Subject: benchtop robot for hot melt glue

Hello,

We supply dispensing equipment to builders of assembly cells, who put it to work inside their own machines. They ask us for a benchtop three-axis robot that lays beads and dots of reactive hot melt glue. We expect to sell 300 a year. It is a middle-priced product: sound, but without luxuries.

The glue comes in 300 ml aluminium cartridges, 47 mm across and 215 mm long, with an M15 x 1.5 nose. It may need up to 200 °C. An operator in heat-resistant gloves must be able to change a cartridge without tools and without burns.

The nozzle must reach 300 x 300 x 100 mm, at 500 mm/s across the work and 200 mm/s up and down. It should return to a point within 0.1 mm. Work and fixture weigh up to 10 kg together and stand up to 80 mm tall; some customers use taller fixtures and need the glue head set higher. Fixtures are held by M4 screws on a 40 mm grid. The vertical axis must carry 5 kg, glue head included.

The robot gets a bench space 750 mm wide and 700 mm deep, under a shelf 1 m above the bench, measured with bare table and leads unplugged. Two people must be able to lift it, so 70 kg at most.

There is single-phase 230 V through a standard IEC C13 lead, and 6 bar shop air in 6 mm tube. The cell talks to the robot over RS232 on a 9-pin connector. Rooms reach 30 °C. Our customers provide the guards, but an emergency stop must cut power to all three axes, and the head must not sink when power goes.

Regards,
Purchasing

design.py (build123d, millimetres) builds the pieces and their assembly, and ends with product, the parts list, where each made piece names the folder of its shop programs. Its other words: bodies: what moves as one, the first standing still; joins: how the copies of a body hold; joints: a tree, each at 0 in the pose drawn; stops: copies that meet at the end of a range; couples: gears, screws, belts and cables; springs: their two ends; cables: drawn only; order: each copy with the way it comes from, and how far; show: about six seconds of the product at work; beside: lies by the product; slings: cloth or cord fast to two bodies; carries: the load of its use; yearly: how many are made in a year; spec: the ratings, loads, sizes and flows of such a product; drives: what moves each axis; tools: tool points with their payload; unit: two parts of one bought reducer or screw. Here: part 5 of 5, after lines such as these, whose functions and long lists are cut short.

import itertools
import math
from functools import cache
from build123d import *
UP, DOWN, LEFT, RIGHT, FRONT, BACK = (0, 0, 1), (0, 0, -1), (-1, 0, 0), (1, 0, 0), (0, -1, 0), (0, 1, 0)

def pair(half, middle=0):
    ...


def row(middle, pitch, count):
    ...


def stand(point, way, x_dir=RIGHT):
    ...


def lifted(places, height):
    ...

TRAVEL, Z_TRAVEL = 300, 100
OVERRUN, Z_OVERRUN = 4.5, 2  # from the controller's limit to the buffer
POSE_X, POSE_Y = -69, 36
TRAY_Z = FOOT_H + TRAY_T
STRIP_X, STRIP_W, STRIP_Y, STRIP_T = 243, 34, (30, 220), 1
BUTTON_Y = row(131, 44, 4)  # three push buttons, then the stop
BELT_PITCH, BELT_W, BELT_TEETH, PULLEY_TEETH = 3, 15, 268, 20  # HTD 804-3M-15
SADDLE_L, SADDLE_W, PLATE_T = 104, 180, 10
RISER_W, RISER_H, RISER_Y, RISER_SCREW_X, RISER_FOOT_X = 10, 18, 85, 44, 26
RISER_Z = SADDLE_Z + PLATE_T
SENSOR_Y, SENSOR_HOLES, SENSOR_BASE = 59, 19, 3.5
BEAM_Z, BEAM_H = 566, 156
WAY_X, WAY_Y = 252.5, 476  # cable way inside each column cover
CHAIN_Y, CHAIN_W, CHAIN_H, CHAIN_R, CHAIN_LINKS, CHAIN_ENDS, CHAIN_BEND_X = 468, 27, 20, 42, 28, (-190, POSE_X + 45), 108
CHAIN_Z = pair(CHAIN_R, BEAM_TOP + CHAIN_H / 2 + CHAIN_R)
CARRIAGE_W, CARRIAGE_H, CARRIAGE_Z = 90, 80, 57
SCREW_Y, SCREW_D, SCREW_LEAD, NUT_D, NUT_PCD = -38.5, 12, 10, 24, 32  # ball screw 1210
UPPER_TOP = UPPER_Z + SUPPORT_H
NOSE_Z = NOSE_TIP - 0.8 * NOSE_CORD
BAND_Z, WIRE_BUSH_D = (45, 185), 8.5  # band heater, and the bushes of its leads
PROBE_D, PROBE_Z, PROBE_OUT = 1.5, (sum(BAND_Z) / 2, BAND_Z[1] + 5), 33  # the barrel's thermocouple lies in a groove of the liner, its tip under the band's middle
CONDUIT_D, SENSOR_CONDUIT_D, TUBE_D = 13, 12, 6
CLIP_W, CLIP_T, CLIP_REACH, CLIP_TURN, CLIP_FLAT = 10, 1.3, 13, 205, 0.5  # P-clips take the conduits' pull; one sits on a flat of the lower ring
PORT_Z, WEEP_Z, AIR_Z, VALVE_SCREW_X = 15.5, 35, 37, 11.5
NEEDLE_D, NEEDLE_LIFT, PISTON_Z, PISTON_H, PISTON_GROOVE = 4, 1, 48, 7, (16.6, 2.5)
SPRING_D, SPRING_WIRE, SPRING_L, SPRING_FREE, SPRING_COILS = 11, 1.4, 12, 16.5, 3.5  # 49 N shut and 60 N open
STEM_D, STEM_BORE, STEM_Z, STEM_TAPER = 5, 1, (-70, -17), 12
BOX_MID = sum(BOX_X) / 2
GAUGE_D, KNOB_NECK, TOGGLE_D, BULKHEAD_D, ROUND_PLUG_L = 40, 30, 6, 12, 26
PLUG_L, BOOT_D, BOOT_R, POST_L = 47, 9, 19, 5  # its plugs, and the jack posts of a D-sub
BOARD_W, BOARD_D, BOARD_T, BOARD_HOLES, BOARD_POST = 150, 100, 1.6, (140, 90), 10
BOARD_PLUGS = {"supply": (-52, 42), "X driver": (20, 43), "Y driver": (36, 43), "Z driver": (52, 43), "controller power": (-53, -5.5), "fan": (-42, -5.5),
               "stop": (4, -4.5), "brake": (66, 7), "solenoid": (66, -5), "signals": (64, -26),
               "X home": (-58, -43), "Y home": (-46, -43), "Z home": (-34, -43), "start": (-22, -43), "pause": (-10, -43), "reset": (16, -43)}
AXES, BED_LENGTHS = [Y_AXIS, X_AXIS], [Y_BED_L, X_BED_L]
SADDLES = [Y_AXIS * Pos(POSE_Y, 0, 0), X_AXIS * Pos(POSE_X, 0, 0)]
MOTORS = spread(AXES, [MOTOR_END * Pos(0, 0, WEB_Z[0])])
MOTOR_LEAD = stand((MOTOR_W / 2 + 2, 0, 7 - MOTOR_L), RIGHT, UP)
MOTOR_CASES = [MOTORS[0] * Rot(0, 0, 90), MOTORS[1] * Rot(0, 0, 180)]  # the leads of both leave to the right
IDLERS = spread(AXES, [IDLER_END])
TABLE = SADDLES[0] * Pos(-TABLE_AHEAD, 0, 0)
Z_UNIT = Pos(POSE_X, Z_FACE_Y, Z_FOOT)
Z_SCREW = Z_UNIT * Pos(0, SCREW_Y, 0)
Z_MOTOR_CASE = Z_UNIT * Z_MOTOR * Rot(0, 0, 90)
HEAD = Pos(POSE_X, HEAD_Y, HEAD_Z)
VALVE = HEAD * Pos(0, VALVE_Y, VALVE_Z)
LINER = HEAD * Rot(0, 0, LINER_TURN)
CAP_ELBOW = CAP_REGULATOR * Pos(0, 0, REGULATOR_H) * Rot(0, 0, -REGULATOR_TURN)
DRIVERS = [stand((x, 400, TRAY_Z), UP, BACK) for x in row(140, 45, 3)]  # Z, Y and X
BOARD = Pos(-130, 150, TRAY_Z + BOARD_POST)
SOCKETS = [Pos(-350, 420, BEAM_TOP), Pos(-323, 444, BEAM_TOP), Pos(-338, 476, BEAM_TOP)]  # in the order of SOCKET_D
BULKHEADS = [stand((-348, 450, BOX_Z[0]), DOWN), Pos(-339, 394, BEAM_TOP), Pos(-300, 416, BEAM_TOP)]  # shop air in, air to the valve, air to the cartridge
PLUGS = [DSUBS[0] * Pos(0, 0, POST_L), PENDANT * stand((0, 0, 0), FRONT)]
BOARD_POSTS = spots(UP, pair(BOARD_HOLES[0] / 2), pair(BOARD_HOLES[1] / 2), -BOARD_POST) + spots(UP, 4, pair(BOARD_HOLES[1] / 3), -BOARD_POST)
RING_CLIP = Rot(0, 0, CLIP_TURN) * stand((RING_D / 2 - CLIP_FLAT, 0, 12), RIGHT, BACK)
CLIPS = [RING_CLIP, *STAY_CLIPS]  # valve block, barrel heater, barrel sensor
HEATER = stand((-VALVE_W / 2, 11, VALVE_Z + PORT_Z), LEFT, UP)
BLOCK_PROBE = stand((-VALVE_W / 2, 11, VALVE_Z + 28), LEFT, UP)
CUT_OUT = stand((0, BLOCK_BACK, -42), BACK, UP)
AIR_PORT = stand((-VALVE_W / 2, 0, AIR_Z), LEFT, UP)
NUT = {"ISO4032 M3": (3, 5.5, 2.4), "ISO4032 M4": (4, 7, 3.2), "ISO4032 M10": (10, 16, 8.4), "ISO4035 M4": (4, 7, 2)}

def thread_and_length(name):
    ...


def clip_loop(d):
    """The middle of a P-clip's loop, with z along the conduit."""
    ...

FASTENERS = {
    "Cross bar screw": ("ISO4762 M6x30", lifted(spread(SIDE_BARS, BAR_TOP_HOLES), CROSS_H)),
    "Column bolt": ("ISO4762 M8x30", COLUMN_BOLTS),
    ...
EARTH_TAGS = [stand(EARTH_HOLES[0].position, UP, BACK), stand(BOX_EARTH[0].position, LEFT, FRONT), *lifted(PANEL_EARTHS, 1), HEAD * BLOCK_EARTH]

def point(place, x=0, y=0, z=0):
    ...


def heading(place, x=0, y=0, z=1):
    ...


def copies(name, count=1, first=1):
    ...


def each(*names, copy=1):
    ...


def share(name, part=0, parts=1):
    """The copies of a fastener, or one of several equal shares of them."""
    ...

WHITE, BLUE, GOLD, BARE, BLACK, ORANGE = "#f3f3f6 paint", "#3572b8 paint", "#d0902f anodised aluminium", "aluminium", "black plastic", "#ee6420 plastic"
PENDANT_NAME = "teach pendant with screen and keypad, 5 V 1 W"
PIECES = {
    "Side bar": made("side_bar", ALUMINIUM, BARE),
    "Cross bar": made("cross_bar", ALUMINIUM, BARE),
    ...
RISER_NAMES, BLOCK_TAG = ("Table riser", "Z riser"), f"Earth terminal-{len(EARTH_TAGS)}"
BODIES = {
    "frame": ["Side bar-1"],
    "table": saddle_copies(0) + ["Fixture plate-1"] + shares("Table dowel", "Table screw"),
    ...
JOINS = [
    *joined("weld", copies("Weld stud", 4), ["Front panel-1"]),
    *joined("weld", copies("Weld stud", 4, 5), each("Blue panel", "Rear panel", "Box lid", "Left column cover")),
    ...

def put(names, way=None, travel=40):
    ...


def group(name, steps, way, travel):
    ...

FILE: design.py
def driven(name, part=0, parts=1):
    """Screws and nuts go in along their axes, and studs from the sheet's far face."""
    standard, places = FASTENERS[name]
    ways, sign = {}, -1 if standard.startswith("STUD") else 1
    for copy in share(name, part, parts):
        ways.setdefault(tuple(heading(places[int(copy.split("-")[-1]) - 1], z=sign)), []).append(copy)
    travel = 12 if standard in NUT or standard.startswith("CLINCH") else thread_and_length(standard)[1] + 5
    return [step for way, names in ways.items() for step in put(names, way, travel)]


def build_module(k):
    axis, n, frame = "YX"[k], k + 1, AXES[k]
    out, under, along, back, across = [heading(frame, *way) for way in (UP, DOWN, RIGHT, LEFT, BACK)]
    steps = put(f"{axis} bed-1") + put(copies("Rail", 2, 2 * k + 1), out) + driven("Rail screw", k, 2)
    for first in (2, 1):
        steps += put([f"Rail block-{4 * k + first}", f"Rail block-{4 * k + first + 2}"], back, 300)
    steps += group(f"{axis} motor", put(each("Motor caps", "Motor stator", "Motor rotor", copy=n)) + put(f"Pulley-{n}", out) + driven("Pulley set screw", k, 2), under, 70) + driven("Motor screw", k, 3)
    steps += group(f"{axis} idler slide", put(f"Idler slide-{n}") + put(f"Idler axle-{n}", out), under, 60) + driven("Idler lock screw", k, 2)
    bearings = fit_bearing("Idler", 2 * k + 1, under) + put(f"Idler spacer-{n}", out) + fit_bearing("Idler", 2 * k + 2, out)
    steps += group(f"{axis} idler wheel", put(f"Idler-{n}") + bearings, out, 30) + put(f"Circlip-{n}", along, 12)
    steps += group(f"{axis} belt", put(f"Belt-{n}") + put(f"Belt block-{n}", across) + put(f"Clamp plate-{n}", out) + driven("Clamp screw", k, 2), out, 40)
    steps += put(f"Home sensor-{n}", out) + driven("Sensor screw", k, 3)
    for end, (way, inward) in enumerate(((back, along), (along, back))):
        copy = 2 * k + end + 1
        steps += group(f"end {copy}", put(f"End plate-{copy}") + put(f"{axis} buffer post-{end + 1}", inward) + put(f"Buffer-{copy}", inward), way, 60)
    return steps + driven("End plate screw", k, 2) + driven(f"{axis} pull screw")


def fit_saddle(k):
    n, out = k + 1, heading(AXES[k])
    steps = put(f"Saddle-{n}") + put(f"Home flag-{n}", heading(AXES[k], *DOWN)) + driven("Flag screw", k, 3)
    return group(f"saddle {n}", steps, out, 50) + driven("Block screw", k, 2) + driven("Belt block screw", k, 2)


def fit_risers(k, dowel, way):
    return [step for n in (1, 2) for step in group(f"riser {2 * k + n}", put(f"{RISER_NAMES[k]}-{n}") + driven(dowel, n - 1, 2), way, 20)]


def fit_dsub(n, inside, outside):
    return put(f"D-sub socket-{n}", inside, 15) + put(copies("Jack post", 2, 2 * n - 1), outside, 12)


def fit_earth(k, inside):
    return [step for copy in (f"Weld stud-{k + 5}", f"Contact washer-{k + 1}", f"Earth terminal-{k + 3}", f"Earth nut-{k + 1}") for step in put(copy, inside, 12)]


def fit_bearing(name, n, way):
    return put(each(f"{name} bearing inner", f"{name} bearing outer", copy=n), way, 25)


BASE_STEPS = (
    put(copies("Side bar", 2)) + driven("Column dowel") + driven("Cross bar dowel") + put(copies("Cross bar", 2), UP) + driven("Cross bar screw") + driven("Bed dowel")
    + put("Column-1", LEFT) + put("Column-2", RIGHT) + driven("Column bolt")
    + put("Tray-1", DOWN) + driven("Tray screw")
    + [step for n in range(1, 5) for step in group(f"foot {n}", put(each("Foot", "Foot pad", copy=n)) + put(f"Foot nut-{n}", UP), DOWN, 30)]
    + put(["Power supply-1", *copies("Stepper driver", 3), "Motion controller-1", "Fan-1", "Terminal block-1", "Earth terminal-1", *copies("Board post", len(BOARD_POSTS))], UP, 100)
    + driven("Supply screw") + driven("Unit screw") + driven("Fan screw") + driven("Terminal screw") + driven("Earth screw") + put("Connection board-1", UP, 100) + driven("Board screw")
    + group("blue panel", put("Blue panel-1") + fit_earth(0, BACK) + put(each("Rocker housing", "Rocker"), FRONT) + fit_dsub(1, BACK, FRONT), FRONT, 40) + driven("Blue panel screw")
    + group("Y module", build_module(0), UP, 80) + driven("Bed bolt", 0, 2) + put(copies("Deck post", 4), UP, 20) + put(copies("Deck bar", 2), UP, 30)
    + group("skirt", put("Front panel-1") + put(copies("Weld stud", 4), BACK, 12)
            + [step for k in range(2) for step in group(f"side {k + 1}", put(f"Side panel-{k + 1}") + driven("Corner clinch nut", k, 2) + driven("Lip clinch nut", k, 2), BACK, 20)] + driven("Panel nut"), UP, 600)
    + driven("Side panel screw")
    + group("rear panel", put("Rear panel-1") + fit_earth(1, FRONT) + driven("Deck clinch nut") + driven("Inlet clinch nut")
            + put("Mains inlet-1", BACK) + driven("Inlet screw") + fit_dsub(2, FRONT, BACK), BACK, 40) + driven("Rear panel screw")
    + group("rear deck", put("Rear deck-1") + put(copies("Seam strip", 2), DOWN, 30) + put("Edge trim-1", RIGHT, 8) + put("Edge trim-2", LEFT, 8), UP, 520)
    + group("front deck", put("Front deck-1") + driven("Strip clinch nut") + put("Button strip-1", UP) + driven("Strip screw") + put(each("Button body", "Button"), UP) + put(each("Button body", "Button", copy=2), UP)
            + put(["Button body-3", "Red button-1"], UP) + put(each("Stop body", "Stop head"), UP) + put([*copies("Button nut", 3), "Stop nut-1"], DOWN), UP, 80) + driven("Deck screw") + driven("Deck bar screw")
    + fit_saddle(0) + group("Y cover", put("Y cover-1") + put("Cover stiffener-1", DOWN), UP, 40) + driven("Y cover screw")
    + group("table", put("Fixture plate-1") + fit_risers(0, "Table dowel", DOWN) + driven("Plate screw", 0, 2), UP, 40) + driven("Table screw"))

SCREW_STEPS = (
    put(each("Ball screw", "Ball nut")) + put("Nut bracket-1", DOWN, 70) + driven("Ball nut screw")
    + group("fixed end", put("Upper bearing block-1") + fit_bearing("Fixed", 1, UP) + fit_bearing("Fixed", 2, UP) + put("Bearing cap-1", UP) + driven("Bearing cap screw") + put("Stop pad-2", DOWN), UP, 55)
    + put("Bearing spacer-1", UP) + put("Lock nut-1", UP)
    + fit_bearing("Floating", 1, DOWN) + group("floating end", put("Lower bearing block-1") + put("Stop pad-1", UP), DOWN, 20) + put("Coupling-1", UP) + driven("Coupling set screw", 0, 2))

Z_STEPS = (  # rail, bearing blocks and motor stand on dowels; the nut's bracket finds the screw's line, and is tightened last
    put("Z bed-1") + driven("Rail dowel") + driven("Support dowel", 1, 3) + driven("Support dowel", 2, 3) + put("Motor mount-1", FRONT) + driven("Mount screw")
    + fit_risers(1, "Dowel", BACK) + driven("Plate screw", 1, 2) + put(copies("Z rail", 2), FRONT) + driven("Z rail screw")
    + put(["Z rail block-2", "Z rail block-4"], DOWN, 110) + put(["Z rail block-1", "Z rail block-3"], DOWN, 70) + driven("Support dowel", 0, 3) + put("Home sensor-3", FRONT) + driven("Sensor screw", 2, 3)
    + group("Z carriage", put("Z carriage-1") + put(copies("Z rib", 2), FRONT) + driven("Rib screw"), FRONT, 40) + driven("Z block screw") + put("Z flag-1", RIGHT) + driven("Flag screw", 2, 3)
    + group("screw", SCREW_STEPS, FRONT, 100) + driven("Bearing block screw") + driven("Bracket screw")
    + put(each("Z motor caps", "Z motor stator", "Z motor rotor", "Z motor brake"), UP, 100) + driven("Motor screw", 2, 3) + driven("Coupling set screw", 1, 2)
    + group("chain box", put("Chain box-1") + driven("Chain clinch nut", 1, 2) + driven("Roof clinch nut"), BACK, 40) + driven("Chain box screw")
    + put("Chain bracket-2", UP) + driven("Chain screw", 1, 2) + put("Z cover-1", UP, 380) + driven("Z cover screw")
    + group("slide plate", put("Slide plate-1") + driven("Head dowel"), FRONT, 40) + driven("Slide plate screw"))

VALVE_STEPS = (
    put("Valve body-1") + driven("Seat dowel") + put("Needle O-ring-1", UP) + put("Lantern ring-1", UP) + driven("Lantern set screw") + put("Air O-ring-1", UP) + put("Needle bush-1", UP)
    + group("needle", put("Needle-1") + put("Piston-1", UP) + put("Piston O-ring-1", UP), UP, 75) + put("Valve spring-1", UP) + put("Valve cap-1", UP) + driven("Valve cap screw")
    + driven("Stroke screw") + driven("Stroke nut") + group("seat", put("Seat block-1") + put("Face O-ring-2", UP), DOWN, 20) + driven("Seat screw")
    + group("nozzle", put("Nozzle-1") + put("Nozzle stem-1", DOWN) + put("Copper ring-1", UP), DOWN, 20) + put("Valve elbow-1", LEFT))

BLOCK_STEPS = (
    put("Heater block-1") + driven("Block dowel") + put("Copper ring-2", DOWN) + put("Cleaning plug-1", DOWN) + put(["Cartridge heater-1", "Thermocouple-1"], LEFT) + driven("Heater set screw")
    + put("Thermal cut-out-1", BACK) + driven("Cut-out screw")
    + put(BLOCK_TAG, BACK) + driven("Block earth screw") + put("Face O-ring-1", UP) + put("Port O-ring-1", FRONT))

CAP_STEPS = (
    put("Cap-1") + put("Cap gasket-1", DOWN) + put("Air coupler-1", UP) + put("Cap cover-1", UP, 110) + driven("Cap cover screw")
    + put(each("Cap regulator", "Cap regulator knob", "Cap regulator lock ring", "Cap regulator plug", "Cap gauge dial", "Cap gauge marks"), UP) + put(each("Air elbow", "Air elbow collar"), UP))

HEAD_STEPS = (
    put("Lower ring-1") + put("Heat spacer-1", UP) + put("Sleeve cushion-1", UP) + group("adapter", put("Adapter-1") + put("Nose O-ring-1", UP), UP, 40) + driven("Adapter screw")
    + group("heater block", BLOCK_STEPS, DOWN, 20) + driven("Heater block screw")
    + group("liner", put("Liner-1") + put("Barrel thermocouple-1", heading(LINER, *LEFT), 10) + put("Band heater-1", DOWN, 170), UP, 40) + put("Sleeve-1", UP, 215)
    + put("Back plate-1", BACK) + driven("Lower ring screw") + put("Upper ring-1", UP)
    + group("conduit bracket", put("Conduit bracket-1") + driven("Clip clinch nut"), UP, 40) + driven("Upper ring screw")
    + put("Liner bush-1", UP) + driven("Liner set screw") + put(copies("Wire bush", 2), UP)  # the liner is backed off until its slot meets the set screw
    + put(["Conduit clip-2", "Sensor conduit clip-1"], FRONT, 5) + driven("Clip screw") + put("Conduit clip-1", heading(RING_CLIP), 20) + driven("Ring clip screw")
    + put(each("Cartridge", "Hot melt", "Cartridge plunger"), UP, 230) + group("cap", CAP_STEPS, UP, 40) + group("valve", VALVE_STEPS, FRONT, 30) + driven("Valve screw")
    + put(copies("Guard spacer", 2), LEFT, 10) + put(copies("Guard spacer", 2, 3), RIGHT, 10) + put("Head guard-1", DOWN, 120) + driven("Guard screw"))

BOX_STEPS = (
    group("side box", put("Side box-1") + driven("Box stud") + driven("Solenoid stud"), LEFT, 30) + driven("Box screw") + put("Grommet-1", LEFT)
    + put([*copies("Solid state relay", 2), "Solenoid valve-1", "Earth terminal-2"], LEFT, 110) + driven("Box nut") + driven("Solenoid nut")
    + put(each("Round socket", "Valve socket", "Sensor socket"), UP) + put(each("Socket nut", "Valve socket nut", "Sensor socket nut"), DOWN, 20)
    + put(each("Bulkhead union", "Bulkhead collar"), DOWN) + put("Bulkhead nut-1", UP, 20)
    + [step for n in (2, 3) for step in put(each("Bulkhead union", "Bulkhead collar", copy=n), UP) + put(f"Bulkhead nut-{n}", DOWN, 20)]
    + put(each("Gauge", "Gauge dial", "Gauge marks"), FRONT, 50) + put("Gauge nut-1", BACK, 130) + put(each("Regulator", "Regulator knob"), BACK, 170) + put("Regulator nut-1", FRONT)
    + put("Toggle switch-1", BACK, 150) + put("Toggle nut-1", FRONT) + put(each("Rocker housing", "Rocker", copy=2), FRONT)
    + [step for n in (1, 2) for step in put(each("Temperature controller", "Controller screen", "Controller keys", "Controller lamps", copy=n), FRONT, 100) + put(f"Controller clamp-{n}", BACK, 135)]
    + group("lid", put("Box lid-1") + driven("Lid clinch nut") + fit_earth(2, RIGHT), LEFT, 110) + driven("Lid screw") + put(each("Round plug", "Valve plug", "Sensor plug"), UP))

PENDANT_PIECES = [name for name in PIECES if PIECES[name].get("bought") == PENDANT_NAME]
PENDANT_STEPS = put(each(*PENDANT_PIECES)) + put("Pendant plug-1", heading(PLUGS[1]), 15)

ORDER = (
    BASE_STEPS + group("X module", build_module(1), FRONT, 120) + driven("Bed bolt", 1, 2) + fit_saddle(1)
    + group("left cover", put("Left column cover-1") + put(share("Cover clinch nut")[:2], RIGHT, 10) + fit_earth(3, RIGHT), LEFT, 40)
    + group("right cover", put("Right column cover-1") + put(share("Cover clinch nut")[2:], LEFT, 10), RIGHT, 40) + driven("Column cover screw")
    + group("beam cover", put("Beam cover-1") + put("Cover stiffener-2", BACK), FRONT, 40) + driven("Beam cover screw") + group("Z unit", Z_STEPS, FRONT, 60) + driven("Riser screw")
    + group("hood", put("Hood-1") + driven("Chain clinch nut", 0, 2) + put("Chain grommet-1", UP, 10), BACK, 100) + driven("Hood screw") + put("Chain bracket-1", UP) + driven("Chain screw", 0, 2)
    + [{"put": ["Drag chain-1"], "in_place": "threaded"}]  # it is slid over its cables and snapped into its two brackets
    + group("head", HEAD_STEPS, FRONT, 60) + driven("Head screw") + BOX_STEPS + put("Pendant holder-1", RIGHT) + driven("Holder screw")
    + put("Base plug-1", FRONT, 15) + group("pendant", PENDANT_STEPS, FRONT, 60))


# ---------------------------------------------------------------- cables and air tubes
def laid(d, finish, *path):
    """Straight runs from point to point with round corners; a fourth number is the corner's radius, and a word names the body from there on."""
    body, corners, through = "frame", [], []
    for item in path:
        if isinstance(item, str):
            body = item
        else:
            corners.append((body, Vector(*item[:3]), item[3] if len(item) > 3 else 3.25 * d))
    ways = [(b[1] - a[1]).normalized() for a, b in zip(corners, corners[1:])]
    for (body, corner, radius), before, after in zip(corners, ways[:1] + ways, ways + ways[-1:]):
        setback = radius * math.tan(math.radians(before.get_angle(after)) / 2)
        for at, way in ((corner - before * setback, before), (corner + after * setback, after)):
            if not through or (at - Vector(through[-1][1])).length > 1:
                through.append([body, [round(v, 2) for v in at], [round(v, 3) for v in way]])
    return {"d": d, "finish": finish, "through": through}


def hung(d, finish, *path):
    """A free loop through the points; a fourth item is its direction there, a place is passed along its z, and a word names the body from there on."""
    body, points = "frame", []
    for item in path:
        if isinstance(item, str):
            body = item
        elif isinstance(item, Location):
            points.append((body, Vector(point(item)), [heading(item)]))
        else:
            points.append((body, Vector(*item[:3]), item[3:]))
    ways = [(b[1] - a[1]).normalized() for a, b in zip(points, points[1:])]
    return {"d": d, "finish": finish, "through": [[body, list(at), [round(v, 3) for v in (Vector(given[0]) if given else before + after).normalized()]]
                                                   for (body, at, given), before, after in zip(points, ways[:1] + ways, ways + ways[-1:])]}


def tied(body, place, first, second, apart):
    """A cable tie round two things of these diameters, the second along the place's x."""
    bows = [(0, first, (90, 135, 180, 225, 270)), (apart, second, (315, 0, 45)), (0, first, (90,))]
    return hung(TIE_D, "white plastic", body, *[place * Pos(x, 0, 0) * Rot(0, 0, turn) * stand(((d + TIE_D) / 2, 0, 0), BACK) for x, d, turns in bows for turn in turns])


def clip_mouth(k, d, end):
    """Where a conduit enters (-1) or leaves (1) its clip on the head."""
    return HEAD * CLIPS[k] * clip_loop(d) * Rot(180 * (k != 1), 0, 0) * Pos(0, 0, end * CLIP_W / 2)


def in_hank(k, way):
    return (*point(HANK_TIE * Rot(0, 0, 72 * k - 54), HANK_D / 2 - 3), way)


def from_board(plug, height, side=0):
    x, y, _ = point(BOARD * Pos(side, 0, 0), *BOARD_PLUGS[plug])
    return [(x, y, TRAY_Z + BOARD_POST + BOARD_T + 2), (x, y, height)]


def into_driver(k, along, height):
    x, y, z = point(DRIVERS[k], along, 0, 75.5)
    return [(x, y, height), (x, y, z)]


def up_left_column(lane, height, y):
    """Round the front of the left column and up behind its cover."""
    return [(-WAY_X, 360 - lane, height), (-WAY_X, y, height)]


def through_chain(y_low, y):
    bend = CHAIN_BEND_X + CHAIN_R
    return [(-WAY_X, y_low, 410), (-WAY_X, y, 490), (-WAY_X, y, CHAIN_Z[0], 25), (bend, y, CHAIN_Z[0], CHAIN_R), "X carriage", (bend, y, CHAIN_Z[1], CHAIN_R)]


MAINS, EARTH, POWER, SIGNAL, AIR, HOT, CONDUIT = "black rubber", "#7fb023 plastic", "red plastic", "grey plastic", "white plastic", "white silicone", "#17171a plastic"
TIE_D, TIE_APART, HANK_D = 1.2, (CONDUIT_D + TUBE_D) / 2, 16.5
TIES = [stand((-334, 372, 769), FRONT, (-1, 0, -2)), stand((-323, 318, 749), (3, -7, -6), (-85, -21, -18)), stand((-229, 208, 636), (7, -4, 0), (-4, -7, 16)),
        stand((-110, 156, 518), DOWN, (-3, -1, 0)), stand((-115.4, 180, 403), DOWN, (-5, -2, 0))]  # along the valve block's conduit, with its air tube on their x
HANK_TIE = stand((-69, 4, 11), RIGHT, BACK)  # round the spare turns of the pendant's cord
PLUG_TOPS, BESIDE = lifted(SOCKETS, ROUND_PLUG_L), [at * Pos(TIE_APART, 0, 0) for at in TIES]
# Each conduit is fast only in its plug's clamp and in its clip on the head, and hangs free between them: 730, 855 and 670 long, where the far end of X and Z asks 580, 500 and 555.
VALVE_RUN = [PLUG_TOPS[1], (-324, 438, 715), (-330, 414, 755), *TIES[:2], (-303, 283, 705), (-284, 256, 670), (-258, 229, 646), TIES[2], (-196, 193, 635), (-163, 176, 624), (-134, 164, 597), (-115, 157, 556),
             "head", TIES[3], (-109, 162, 478), (-114, 174, 438), TIES[4], clip_mouth(0, CONDUIT_D, 1), (-112, 190, 340)]
LOW_RUN = [PLUG_TOPS[0], (-351, 413, 706), (-351, 385, 732), (-344, 353, 732), (-324, 323, 706), (-302, 313, 680), (-272, 304, 654), (-229, 291, 613), (-199, 284, 597), (-172, 278, 597),
           "head", (-137, 268, 610), (-100, 262, 620), (-72, 264, 639), (-62, 268, 664), (-69, 273, 695), (-95, 274, 715), (-128, 273, 718), (-156, 275, 709), (-180, 281, 699), (-203, 285, 678),
           (-213, 283, 651), (-207, 275, 624), (-181, 262, 604), (-148, 261, 598), *[clip_mouth(1, CONDUIT_D, end) for end in (-1, 1)]]  # a spare turn, which pays out as the head goes right
HIGH_RUN = [PLUG_TOPS[2], (-338, 476, 716), (-326, 456, 750), (-314, 418, 757), (-312, 369, 722), (-311, 346, 690), (-297, 328, 647), (-271, 317, 633), (-243, 307, 640), (-221, 298, 663), (-207, 290, 692),
            (-188, 278, 714), (-155, 263, 723), "head", (-122, 257, 727), (-86, 256, 722), (-59, 260, 697), (-48, 266, 650), *[clip_mouth(2, SENSOR_CONDUIT_D, end) for end in (-1, 1)]]
BOX_TAG = [(-268.7, 462, 345), point(EARTH_TAGS[1], 16, 0, 2.2)]

# Rails. 230 V, 5 A fuse: inlet, main rocker, terminal block; from there the 24 V supply, and through a 2 A fuse the side box's rocker,
#   two temperature controllers and two relays, which switch the band heater (0.9 A) and the cartridge heater (0.35 A), each behind its cut-out.
#   Each heater has an earth wire through its own plug, and its leads lie in glass-silk sleeving where they leave the conduit.
# 24 V, 14.6 A: supply to the board's 10 A fuse. Always on, each behind a resettable fuse: motion controller (0.25 A, fuse 0.75), fan (0.1 A, fuse 0.3),
#   three home sensors and three buttons (fuse 0.3; optocouplers, signal cable to the controller).
# 24 V behind two stop relays in series, which the reset button pulls in and each contact of the mushroom button drops. One pole, behind a soft start: X, Y and Z driver
#   (2.8 A a phase, fuse 3, each by its own supply cable and motor cable). The other pole, with no capacitor (fuse 0.75): Z brake (0.17 A) and valve solenoid (0.13 A)
#   on transistor outputs, and the controller's stop input; the toggle purges. The brake also closes under 20 V at the Z driver. Step and direction go from the controller to each driver.
# 5 V, 0.2 A: controller to the pendant, by the orange cord.
# Air, 5 bar, in PTFE tube: bulkhead, regulator, gauge; from there through the solenoid and a bulkhead to the valve's piston, and through another bulkhead and the cap's regulator to the cartridge.
CABLES = [
    laid(6, MAINS, (-60, 514.5, 62), (-60, 485, 62), (-45, 440, 62), (-45, 80, 65), (-123, 80, 65), (-123, 38, 65)),
    laid(6, MAINS, (-133, 38, 65), (-133, 80, 65), (-209, 80, 65), (-209, 430, 80), (-160, 473, 80), (-160, 473, 51)),
    laid(6, MAINS, (-140, 473, 51), (-140, 473, 85), (-105, 250, 85), (-105, 250, 51)),
    laid(3, EARTH, (-60, 514.5, 50), (-60, 497, 50), (-60, 474, 35.2), (-60, 456, 35.2)),
    laid(3, EARTH, (-60, 456, 35.2), (-60, 483, 35.2), (-85, 483, 70), (-110, 483, 70), (-110, 483, 51)),
    laid(3, EARTH, point(EARTH_TAGS[2], 16, 0, 2.2), (-200, 16.7, 75), (-200, 440, 72), (-110, 473, 72), (-110, 473, 51)),
    laid(3, EARTH, point(EARTH_TAGS[3], 16, 0, 2.2), (-38, 533.8, 50), (-38, 492, 78), (-120, 473, 78), (-120, 473, 51)),
    laid(6, MAINS, (-160, 483, 51), (-160, 483, 135), (-200, 515, 135), (-WAY_X, 515, 135), (-WAY_X, 474, 135), (-WAY_X, 474, 385), (-350, 474, 385), (-350, 474, 612), (-320, 430, 615), (-320, 406, 615)),
    laid(3, EARTH, (-120, 483, 51), (-120, 483, 126), (-190, 522, 126), (-WAY_X, 522, 126), (-WAY_X, 480, 126), (-WAY_X, 480, 383), (-305, 480, 383), (-305, 462, 360), (-285, 455, 345), *BOX_TAG),
    laid(4, POWER, (-170, 250, 51), (-170, 250, 80), *from_board("supply", 80)[::-1]),
    *[laid(4, POWER, *from_board(f"{axis} driver", 84 + 6 * k), (75, 240 + 12 * k, 84 + 6 * k), (point(DRIVERS[k])[0], 320, 140), *into_driver(k, 10, 140)) for k, axis in enumerate("ZYX")],
    *[laid(4, SIGNAL, (x, 190, 67), (x, 190, 128), *into_driver(k, -31, 128)) for k, x in enumerate(row(135, 40, 3))],
    laid(3, POWER, *from_board("controller power", 76), (-40, 170, 76), (55, 190, 80), (55, 190, 67)),
    laid(4, SIGNAL, *from_board("signals", 85), (-35, 134, 85), (35, 134, 85), (60, 110, 85), (60, 110, 67)),
    *[laid(1.6, finish, *from_board("fan", 70, side), (-150 + side, 215 - side, 70), (60, 275 - side, 70), (80, 275 - side, 50), (100, 275 - side, 50)) for finish, side in ((POWER, -1.25), (MAINS, 1.25))],
    laid(4, SIGNAL, (113, 110, 67), (113, 110, 86), (113, 78, 86), (113, 55, 64), (113, 21.5, 64)),
    laid(4, SIGNAL, (70, 190, 67), (70, 190, 82), (60, 330, 82), (60, 470, 62), (60, 529, 62)),
    laid(3, SIGNAL, (STRIP_X, BUTTON_Y[0], 131.5), (STRIP_X, BUTTON_Y[0], 108), (STRIP_X, 90, 108), (40, 131, 108), (-40, 131, 108), *from_board("start", 108)[::-1]),
    *[laid(3, SIGNAL, (STRIP_X, y, 131.5), (STRIP_X, y, z), (40, 131, z), (-40, 131, z), *from_board(name, z)[::-1]) for name, y, z in (("reset", BUTTON_Y[1], 100), ("pause", BUTTON_Y[2], 104))],
    laid(4, POWER, (STRIP_X, BUTTON_Y[3], 137.5), (STRIP_X, BUTTON_Y[3], 108), (0, 150, 108), *from_board("stop", 108)[::-1]),
    laid(3, SIGNAL, (-SENSOR_Y, 104.5, 147), (-SENSOR_Y, 85, 147), (-130, 85, 147), *from_board("Y home", 147)[::-1]),
    laid(5, MAINS, point(MOTOR_CASES[0] * MOTOR_LEAD), (80, 96.5, 88), (80, 96.5, 140), (162, 200, 140), (162, 400, 140), *into_driver(1, 34, 140)),
    laid(5, MAINS, *into_driver(2, 34, 138)[::-1], (205, 512, 138), (WAY_X, 512, 138), (WAY_X, 477.5, 138), (WAY_X, 477.5, BEAM_Z), point(MOTOR_CASES[1] * MOTOR_LEAD)),
    laid(5, MAINS, *into_driver(0, 34, 150)[::-1], (95, 340, 150), (72, 300, 104), (-90, 300, 104), (-200, 330, 140), *up_left_column(0, 140, 452), *through_chain(452, CHAIN_Y + 4),
         (POSE_X - 46.5, CHAIN_Y + 4, CHAIN_Z[1]), (POSE_X - 46.5, 322, CHAIN_Z[1]), (POSE_X - 46.5, 322, 704), point(Z_MOTOR_CASE * MOTOR_LEAD)),
    laid(3, POWER, *from_board("brake", 106), (-200, 300, 132), *up_left_column(10, 132, 446), *through_chain(446, CHAIN_Y - 1),
         (POSE_X - 6, CHAIN_Y - 1, CHAIN_Z[1]), (POSE_X - 6, 400, CHAIN_Z[1]), (POSE_X, 370, 730), (POSE_X, 345, 730)),
    laid(3, SIGNAL, *from_board("Z home", 126), *up_left_column(20, 126, 441), *through_chain(441, CHAIN_Y - 5), (POSE_X + 4, CHAIN_Y - 5, CHAIN_Z[1]), (POSE_X + 4, 420, CHAIN_Z[1]),
         (POSE_X + 40, 385, CHAIN_Z[1]), (POSE_X + 40, 352, CHAIN_Z[1]), (POSE_X + 40, 352, 665), (POSE_X + 35.75, 358.3, 640), (POSE_X + 35.75, 358.3, 623)),
    laid(3, SIGNAL, *from_board("X home", 120), *up_left_column(30, 120, 436), (-WAY_X, 436, 410), (-WAY_X, 458, 490), (-WAY_X, 458, 637), (-WAY_X, 418.5, 637), (-222, 418.5, 637), (-200, 418.5, 625), (-178, 418.5, 625)),
    laid(3, POWER, *from_board("solenoid", 104), (-200, 280, 114), *up_left_column(40, 114, 484), (-WAY_X, 484, 330), (-WAY_X, 479, 360), (-WAY_X, 479, 389), (-282, 479, 389), (-282, 405, 389), (-282, 405, 434)),
    laid(3, POWER, (BOX_MID, 395.5, 448), (BOX_MID, 412, 448), (-288.5, 412, 448)),
    laid(4, MAINS, (-310, 406, 621), (-310, 490, 621), (-303, 490, 578), (-303, 464, 578)),
    laid(4, MAINS, (-310, 406, 613), (-310, 502, 613), (-303, 502, 509), (-303, 464, 509)),
    *[laid(3, finish, (-328, 464, z + rise), (-328, 494, z + rise), (-289.5, 494, z + rise + 8)) for z in (565, 496) for finish, rise in ((SIGNAL, -19), (MAINS, 19))],
    laid(4, MAINS, (-289.5, 466, 597), (-348, 466, 597), (-348, 420, 597), (-348, 420, 630)),
    laid(4, MAINS, (-289.5, 466, 530), (-342, 472, 530), (-342, 472, 603), (-323, 444, 603), (-323, 444, 630)),
    laid(3, SIGNAL, (-338, 476, 630), (-338, 476, 608), (-322, 490, 608), (-322, 490, 565), (-322, 464, 565)),
    laid(3, SIGNAL, (-319, 447, 630), (-319, 447, 612), (-316, 503, 612), (-316, 503, 496), (-316, 464, 496)),
    laid(6, AIR, (-348, 450, 313), (-348, 450, 345), (-345, 425, 345)),
    laid(6, AIR, (-285, 425, 345), (-283, 452, 345), (-275.5, 452, 400), (-275.5, 452, 415.5)),
    laid(4, AIR, (BOX_MID, 425, 375), (BOX_MID, 445, 375), (BOX_MID, 445, 401), (BOX_MID, 420, 401)),
    laid(6, AIR, (-275.5, 432, 474.5), (-275.5, 432, 599), (-285, 394, 599), (-339, 394, 599), (-339, 394, 628)),
    laid(6, AIR, (BOX_MID, 425, 315), (BOX_MID, 446, 315), (-330, 446, 372), (-357, 440, 410), (-357, 440, 606), (-300, 416, 606), point(BULKHEADS[2], z=-16)),
    hung(TUBE_D, AIR, BULKHEADS[2] * Pos(0, 0, 11), (-305, 424, 701), (-319, 400, 739), (-319, 341, 733), (-305, 311, 708), (-293, 290, 676), (-278, 281, 645), (-245, 286, 630), (-211, 265, 644), (-193, 263, 675),
         (-167, 261, 692), "head", (-140, 245, 706), (-112, 234, 723), (-78, 247, 736), (-44, 256, 735, RIGHT), (-24, 236, 736, FRONT), (*point(CAP_ELBOW, 23, 0, 19), LEFT)),
    hung(TUBE_D, AIR, BULKHEADS[1] * Pos(0, 0, 11), (-338, 392, 700), (-339, 397, 739), *BESIDE[:2], (-316, 272, 705), (-288, 240, 672), (-258, 220, 654), BESIDE[2], (-199, 178, 634), (-165, 163, 614), (-137, 154, 576),
         "head", BESIDE[3], (-123, 156, 478), (-127, 168, 438), BESIDE[4], (-123, 170, 379), (-106, 168, 357), (*point(VALVE * AIR_PORT, 20, 0, 11), DOWN)),
    hung(CONDUIT_D, CONDUIT, *VALVE_RUN, (-99, 221, 300)),
    hung(CONDUIT_D, CONDUIT, *LOW_RUN),
    hung(SENSOR_CONDUIT_D, CONDUIT, *HIGH_RUN),
    laid(2, EARTH, *BOX_TAG[::-1], (-285, 462, 365), (-354, 462, 375), (-354, 462, 618), (-354, 422, 618), (-354, 422, 630)),
    laid(2, EARTH, *BOX_TAG[::-1], (-285, 465, 365), (-354, 466, 372), (-354, 466, 621), (-327, 447, 621), (-327, 447, 630)),
    laid(2, EARTH, *BOX_TAG[::-1], (-285, 462, 335), (-330, 490, 320), (-345, 495, 360), (-360.3, 495, 360), point(EARTH_TAGS[4], 16, 0, 2.2)),
    laid(2, EARTH, *BOX_TAG[::-1], (-294, 458, 352), (-294, 460, 392), (-288, 474.5, 392), (-257.5, 474.5, 391), (-257.5, 460, 391), (-260.3, 445, 385), point(EARTH_TAGS[5], 16, 0, 2.2)),
    hung(2, EARTH, *VALVE_RUN, (-105, 207, 318), (-100, 229, 308), (*point(EARTH_TAGS[-1], 16, 0, 2.2), RIGHT)),  # inside the valve block's conduit
    hung(2, EARTH, *LOW_RUN, (-81, 261, 599), (-81, 253.5, 586), (-81, 252, 576), point(HEAD, -7, 34, BAND_Z[1])),  # inside the barrel heater's conduit
    hung(3, HOT, "head", LOW_RUN[-1], (-83, 260, 599), (-84, 252.5, 586), (-84, 251, 576), point(HEAD, -10, 33, BAND_Z[1])),
    hung(2, HOT, "head", HIGH_RUN[-1], (-52, 260, 596), (-55, 253, 584, DOWN), (-55, 252, 575), LINER * stand((-PROBE_OUT, -5, PROBE_Z[1]), BACK)),
    hung(2, HOT, "head", (-99, 221, 300), (-96, 217, 280), (-92, 215, 260), (-84, 225, 246), (-89, 238, 257), (-96, 238, 276), (-98, 231, 290), (*point(HEAD * HEATER, z=3), RIGHT)),
    hung(2, HOT, "head", (-102, 217, 306), (-101, 224, 326), (-92, 227, 328), (*point(HEAD * BLOCK_PROBE, 10, 0, 2.3), DOWN)),
    hung(2, HOT, "head", (-101, 219, 303), (-98, 238, 312), (-86, 254, 328), (-72, 254, 337), (*point(HEAD * CUT_OUT, 3, 0, 11), FRONT)),
    hung(2, HOT, "head", (*point(HEAD * CUT_OUT, -3, 0, 11), BACK), (-74, 254, 329), (-88, 250, 314), (-100, 236, 298), (*point(HEAD * HEATER, 1, 0, 3), RIGHT)),
    hung(6, ORANGE, (*point(PLUGS[0], z=PLUG_L), FRONT), (122, -62, 63), (153, -72, 55), (173, -68, 30), (165, -28, 4), (89, 5, 3.2), (22, 2, 3.2), in_hank(0, LEFT), (-135, -2, 8), (-165, -14, 17),
         (-181, -13, 40, UP), (-160, -9, 60), (-132, -8, 52), (-100, -5, 28), in_hank(3, (9, 0, -2)), (-44, -9, 9), (-20, -23, 4), (10, -22, 4), (22, 0, 7), (6, 23, 13), (-27, 29, 20), in_hank(1, (-9, -2, 0)),
         (-100, -7, 15), (-136, -38, 9), (-164, -56, 4), (-186, -37, 4), (-164, -10, 4), (-123, 2, 10), in_hank(4, RIGHT), (-44, -6, 12), (-15, -20, 12, RIGHT), (7, 1, 13, BACK), (-15, 22, 15, LEFT), (-44, 13, 17),
         in_hank(2, (-9, -3, 0)), (-97, -22, 21), (-128, -56, 16), (-146, -84, 6), (*point(PLUGS[1], BOOT_R, 0, PLUG_L), LEFT)),
    *[tied("frame" if k < 3 else "head", at, CONDUIT_D, TUBE_D, TIE_APART) for k, at in enumerate(TIES)],
    tied("frame", HANK_TIE, HANK_D, HANK_D, 0),
]

BELT_RATIO = -360 / (PULLEY_TEETH * BELT_PITCH)
RANGES = {"Y": pair(TRAVEL / 2 + OVERRUN, -POSE_Y), "X": pair(TRAVEL / 2 + OVERRUN, -POSE_X), "Z": (-Z_OVERRUN, Z_TRAVEL + Z_OVERRUN)}

product = {
    "name": "Three-axis hot melt dispenser",
    "yearly": 300,
    "pieces": PIECES,
    "bodies": BODIES,
    "joins": JOINS,
    "joints": [
        {"name": "Y", "type": "slide", "on": "frame", "moves": "table", "at": point(SADDLES[0], z=10), "axis": BACK, "range": RANGES["Y"]},
        {"name": "X", "type": "slide", "on": "frame", "moves": "X carriage", "at": point(SADDLES[1], z=10), "axis": RIGHT, "range": RANGES["X"]},
        {"name": "Z", "type": "slide", "on": "X carriage", "moves": "head", "at": point(Z_UNIT, 0, -8, CARRIAGE_Z), "axis": UP, "range": RANGES["Z"]},
        {"name": "needle", "type": "slide", "on": "head", "moves": "needle", "at": point(VALVE, z=WEEP_Z), "axis": UP, "range": (0, NEEDLE_LIFT)},
        *[{"name": f"{axis} rotor", "type": "hinge", "on": "frame", "moves": f"{axis} rotor", "at": point(at), "axis": heading(at)} for axis, at in zip("YX", MOTORS)],
        *[{"name": f"{axis} idler", "type": "hinge", "on": "frame", "moves": f"{axis} idler", "at": point(at), "axis": heading(at)} for axis, at in zip("YX", IDLERS)],
        {"name": "Z rotor", "type": "hinge", "on": "X carriage", "moves": "Z rotor", "at": point(Z_SCREW, z=UPPER_TOP), "axis": UP},
    ],
    "stops": [
        *[{"joint": axis, "at": RANGES[axis][end], "between": [f"Saddle-{k + 1}", f"Buffer-{2 * k + end + 1}"]} for k, axis in enumerate("YX") for end in range(2)],
        *[{"joint": "Z", "at": RANGES["Z"][end], "between": ["Z carriage-1", f"Stop pad-{end + 1}"]} for end in range(2)],
        {"joint": "needle", "at": 0, "between": ["Needle-1", "Nozzle-1"]},
        {"joint": "needle", "at": NEEDLE_LIFT, "between": ["Piston-1", "Stroke screw-1"]},
    ],
    "couples": [  # each belt is clamped to its saddle, which goes 60 mm a turn of the pulley; the belt is drawn at rest
        *[{"follows": f"{axis} rotor", "drive": axis, "ratio": BELT_RATIO, "between": each("Pulley", "Clamp plate", copy=k + 1), "belt": f"Belt-{k + 1}"} for k, axis in enumerate("YX")],
        *[{"follows": f"{axis} idler", "drive": f"{axis} rotor", "between": each("Idler", "Pulley", copy=k + 1), "belt": f"Belt-{k + 1}"} for k, axis in enumerate("YX")],
        {"follows": "Z rotor", "drive": "Z", "ratio": -360 / SCREW_LEAD, "between": ["Ball screw-1", "Ball nut-1"], "unit": True},
    ],
    "springs": [{"copy": "Valve spring-1", "from": ["head", point(VALVE, z=PISTON_Z + PISTON_H + SPRING_L)], "to": ["needle", point(VALVE, z=PISTON_Z + PISTON_H)]}],
    "slings": [["Drag chain-1", "frame", "X carriage"]],
    "beside": each(*PENDANT_PIECES, "Pendant plug"),
    "cables": CABLES,
    "order": ORDER,
    "drives": [
        *[{"joint": axis, "by": each("Motor stator", "Motor rotor", copy=k + 1), "rated": 60, "peak": 125, "speed": 500} for k, axis in enumerate("YX")],
        {"joint": "Z", "by": each("Z motor stator", "Z motor rotor"), "rated": 220, "peak": 600, "speed": 200, "brake": True},
        {"joint": "needle", "by": each("Valve body", "Piston"), "rated": 120, "peak": 150, "speed": 50},
    ],
    "tools": [{"on": "Fixture plate-1", "at": point(TABLE, z=RISER_Z + RISER_H + PLATE_T), "payload_kg": 10},
              {"on": "Nozzle stem-1", "at": point(VALVE, z=STEM_Z[0]), "payload_kg": 5}],
    "carries": [{"on": ["Fixture plate-1"], "newtons": 100}],
    "show": [
        {"move": {"Z": 60, "X": -11}, "seconds": 0.6},
        {"move": {"Z": 0, "Y": 20}, "seconds": 0.6},
        {"move": {"needle": NEEDLE_LIFT}, "seconds": 0.1},
        {"move": {"X": 149}, "seconds": 0.8, "steady": True},
        {"move": {"Y": -95}, "seconds": 0.6, "steady": True},
        {"move": {"X": -11}, "seconds": 0.8, "steady": True},
        {"move": {"Y": 20}, "seconds": 0.6, "steady": True},
        {"move": {"needle": 0}, "seconds": 0.1},
        {"move": {"Z": Z_TRAVEL}, "seconds": 0.6},
        {"move": {"X": 200, "Y": -180}, "seconds": 0.8},
        {"move": {"X": 0, "Y": 0, "Z": 0}, "seconds": 1},
    ],
    "spec": {
        "grams": 58600,
        "volts": 230, "watts": 700,
        "hot": {"Band heater-1": 200, "Cartridge heater-1": 200},
        "work": [{"drive": "Z rotor", "by": "motor", "out": "Z", "travel": Z_TRAVEL, "newtons": 50, "rated": 390}],
        "flows": [{"of": "hot melt", "bar": 5, "in": point(HEAD, z=NOSE_Z - 2), "out": point(VALVE, z=STEM_Z[0] + 1), "open": {"needle": NEEDLE_LIFT}, "shut": {"needle": 0}, "bore": 0.6}],
    },
}
